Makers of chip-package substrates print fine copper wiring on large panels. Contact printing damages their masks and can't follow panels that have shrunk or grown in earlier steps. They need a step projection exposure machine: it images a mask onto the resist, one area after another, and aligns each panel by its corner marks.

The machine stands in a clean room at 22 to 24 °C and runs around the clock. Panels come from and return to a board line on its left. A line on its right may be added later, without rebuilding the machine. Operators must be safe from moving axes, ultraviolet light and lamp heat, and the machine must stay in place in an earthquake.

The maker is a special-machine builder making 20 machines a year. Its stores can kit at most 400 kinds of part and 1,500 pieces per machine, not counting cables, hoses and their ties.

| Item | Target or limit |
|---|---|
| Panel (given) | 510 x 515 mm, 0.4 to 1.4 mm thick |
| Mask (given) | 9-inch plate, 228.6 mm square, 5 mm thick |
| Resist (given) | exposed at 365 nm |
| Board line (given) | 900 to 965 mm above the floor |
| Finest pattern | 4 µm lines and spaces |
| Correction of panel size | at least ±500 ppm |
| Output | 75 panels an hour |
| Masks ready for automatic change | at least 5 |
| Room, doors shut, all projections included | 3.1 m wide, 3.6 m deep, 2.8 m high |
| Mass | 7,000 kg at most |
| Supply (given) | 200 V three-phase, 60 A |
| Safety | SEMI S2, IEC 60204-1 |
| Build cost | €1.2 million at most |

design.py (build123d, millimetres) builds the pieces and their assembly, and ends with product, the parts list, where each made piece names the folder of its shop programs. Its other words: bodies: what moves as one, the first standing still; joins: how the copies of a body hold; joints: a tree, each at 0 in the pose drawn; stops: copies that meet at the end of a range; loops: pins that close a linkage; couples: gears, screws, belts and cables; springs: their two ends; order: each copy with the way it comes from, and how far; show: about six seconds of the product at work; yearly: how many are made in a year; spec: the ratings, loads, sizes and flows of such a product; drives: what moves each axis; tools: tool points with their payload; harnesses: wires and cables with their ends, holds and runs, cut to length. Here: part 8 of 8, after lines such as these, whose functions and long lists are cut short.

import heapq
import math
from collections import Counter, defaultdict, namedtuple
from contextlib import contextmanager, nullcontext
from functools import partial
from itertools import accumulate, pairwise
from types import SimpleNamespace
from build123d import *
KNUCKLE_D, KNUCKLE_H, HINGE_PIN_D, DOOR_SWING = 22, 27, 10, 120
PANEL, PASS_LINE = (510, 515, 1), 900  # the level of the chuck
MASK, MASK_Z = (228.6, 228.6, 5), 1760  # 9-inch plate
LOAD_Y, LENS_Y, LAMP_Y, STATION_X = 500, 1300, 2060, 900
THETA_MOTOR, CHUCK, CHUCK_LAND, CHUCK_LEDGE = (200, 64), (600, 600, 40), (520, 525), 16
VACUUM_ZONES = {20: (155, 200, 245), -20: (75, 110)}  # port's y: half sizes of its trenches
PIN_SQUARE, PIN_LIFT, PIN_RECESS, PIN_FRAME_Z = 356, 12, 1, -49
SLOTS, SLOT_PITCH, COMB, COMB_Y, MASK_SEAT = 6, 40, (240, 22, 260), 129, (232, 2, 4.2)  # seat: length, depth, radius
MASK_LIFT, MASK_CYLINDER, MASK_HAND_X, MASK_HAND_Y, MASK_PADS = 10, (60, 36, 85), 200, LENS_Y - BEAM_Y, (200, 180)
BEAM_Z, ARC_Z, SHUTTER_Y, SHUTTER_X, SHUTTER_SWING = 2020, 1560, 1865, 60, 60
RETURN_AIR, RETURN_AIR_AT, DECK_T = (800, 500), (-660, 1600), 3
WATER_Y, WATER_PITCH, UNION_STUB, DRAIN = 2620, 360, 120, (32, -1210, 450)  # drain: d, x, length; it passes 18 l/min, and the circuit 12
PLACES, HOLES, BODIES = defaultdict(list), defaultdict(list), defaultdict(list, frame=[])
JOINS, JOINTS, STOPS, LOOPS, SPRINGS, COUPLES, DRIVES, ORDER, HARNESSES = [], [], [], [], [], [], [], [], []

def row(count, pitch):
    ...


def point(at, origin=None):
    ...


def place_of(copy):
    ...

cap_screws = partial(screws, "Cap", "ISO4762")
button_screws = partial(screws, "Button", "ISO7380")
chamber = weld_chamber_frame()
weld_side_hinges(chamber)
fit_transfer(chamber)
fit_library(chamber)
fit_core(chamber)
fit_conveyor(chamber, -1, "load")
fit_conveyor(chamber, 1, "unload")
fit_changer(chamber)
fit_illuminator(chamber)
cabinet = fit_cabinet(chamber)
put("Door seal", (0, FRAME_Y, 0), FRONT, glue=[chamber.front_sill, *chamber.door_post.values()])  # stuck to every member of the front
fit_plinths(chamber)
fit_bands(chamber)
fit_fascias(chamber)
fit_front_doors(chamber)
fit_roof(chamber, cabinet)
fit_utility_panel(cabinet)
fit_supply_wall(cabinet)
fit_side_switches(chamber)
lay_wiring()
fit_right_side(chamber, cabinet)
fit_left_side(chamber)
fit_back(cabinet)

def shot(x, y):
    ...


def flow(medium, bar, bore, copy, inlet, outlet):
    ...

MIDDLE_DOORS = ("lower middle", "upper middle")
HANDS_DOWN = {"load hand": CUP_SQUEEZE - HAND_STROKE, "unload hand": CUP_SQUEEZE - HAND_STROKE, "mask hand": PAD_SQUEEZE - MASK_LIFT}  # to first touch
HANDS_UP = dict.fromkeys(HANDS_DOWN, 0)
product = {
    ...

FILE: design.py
    "bodies": dict(BODIES),
    "joins": JOINS,  # stainless is welded to mild steel with 309L filler
    "joints": JOINTS,
    "stops": STOPS,
    "couples": COUPLES,
    "loops": LOOPS,
    "springs": SPRINGS,
    "drives": DRIVES,
    "tools": [
        {"on": "Chuck-1", "at": [0, LOAD_Y, PASS_LINE], "payload_kg": 1.5},
        *[{"on": hand, "at": point((0, 0, -26), place_of(hand)), "payload_kg": 1.5} for hand in ("Hand plate-1", "Hand plate-2")],
        {"on": "Mask holder-1", "at": [0, LENS_Y, MASK_Z], "payload_kg": 0.6},
        {"on": "Mask hand-1", "at": point((-MASK_HAND_X, MASK_HAND_Y, -4), place_of("Mask hand-1")), "payload_kg": 0.6},
    ],
    "order": ORDER,  # panel and masks are listed with their holders, though they go in only in use
    "harnesses": HARNESSES,
    "show": [
        {"move": {**{f"{door} right door latch": 90 for door in MIDDLE_DOORS}, "safety shutter": SHUTTER_SWING}, "seconds": 0.2},
        {"move": {f"{door} right door": DOOR_SWING for door in MIDDLE_DOORS}, "seconds": 0.5},
        {"move": {**{f"{door} left door": DOOR_SWING for door in MIDDLE_DOORS}, "transfer": -STATION_X / 2, "load roller 1": 720, "changer": -320}, "seconds": 0.6},
        {"move": {"lift pins": PIN_LIFT, "panel": PIN_LIFT - PIN_RECESS}, "seconds": 0.15},
        {"move": {"lift pins": 0, "panel": 0}, "seconds": 0.15},
        {"move": HANDS_DOWN, "seconds": 0.2},
        {"move": HANDS_UP, "seconds": 0.2},
        {"move": {"transfer": STATION_X / 2, "changer": 380}, "seconds": 0.7},
        {"move": HANDS_DOWN, "seconds": 0.2},
        {"move": HANDS_UP, "seconds": 0.2},
        {"move": {"stage y": LENS_Y - LOAD_Y, "transfer": 0, "changer": 0, "unload roller 1": 720, "library": 3 * SLOT_PITCH}, "seconds": 0.8},
        {"move": {"theta": 1, "lift 1": 1.2, "lift 2": 1, "lift 3": 0.8, "scale": 0.3, "mask x": 5, "mask y": 5, "mask theta": 1,
                  **{f"{side} blade {way}": 6 for side in ("left", "right") for way in "xy"}}, "seconds": 0.3},
        *shot(-1, -1), *shot(1, -1), *shot(1, 1), *shot(-1, 1),
        {"move": {"stage x": 0, "stage y": 0, "theta": 0, "lift 1": 0, "lift 2": 0, "lift 3": 0, "transfer": STATION_X / 2}, "seconds": 0.8},
        {"move": {"transfer": -STATION_X / 2, "load roller 1": 0}, "seconds": 0.6},
    ],
    "spec": {
        "grams": 6800000,
        "volts": 200,
        "watts": 12000,
        "range_c": [22, 24],
        "vacuum": ["Chuck-1", "Mask holder-1", "Mask hand-1"],
        "mbar": 300,
        "hot": {"Lamp bulb-1": 700},
        "flows": [
            flow("water", 4, 8, "Air coil-1", *[(RETURN_AIR[0] / 2 + 12, v, 135) for v in row(2, WATER_PITCH)]),
            *[flow("air", -0.7, 3, "Chuck-1", (halves[1], y, CHUCK[2] - 3), (CHUCK[0] / 2 - 12, y, CHUCK_LEDGE / 2)) for y, halves in VACUUM_ZONES.items()],
        ],
        "mates": [["Mask holder-1", "mask nest 228.6", [0, LENS_Y, MASK_Z], [0, 0, 1]], ["Chuck-1", "panel chuck 510 x 515"], ["Monitor bracket-1", "VESA 100"]],
    },
}
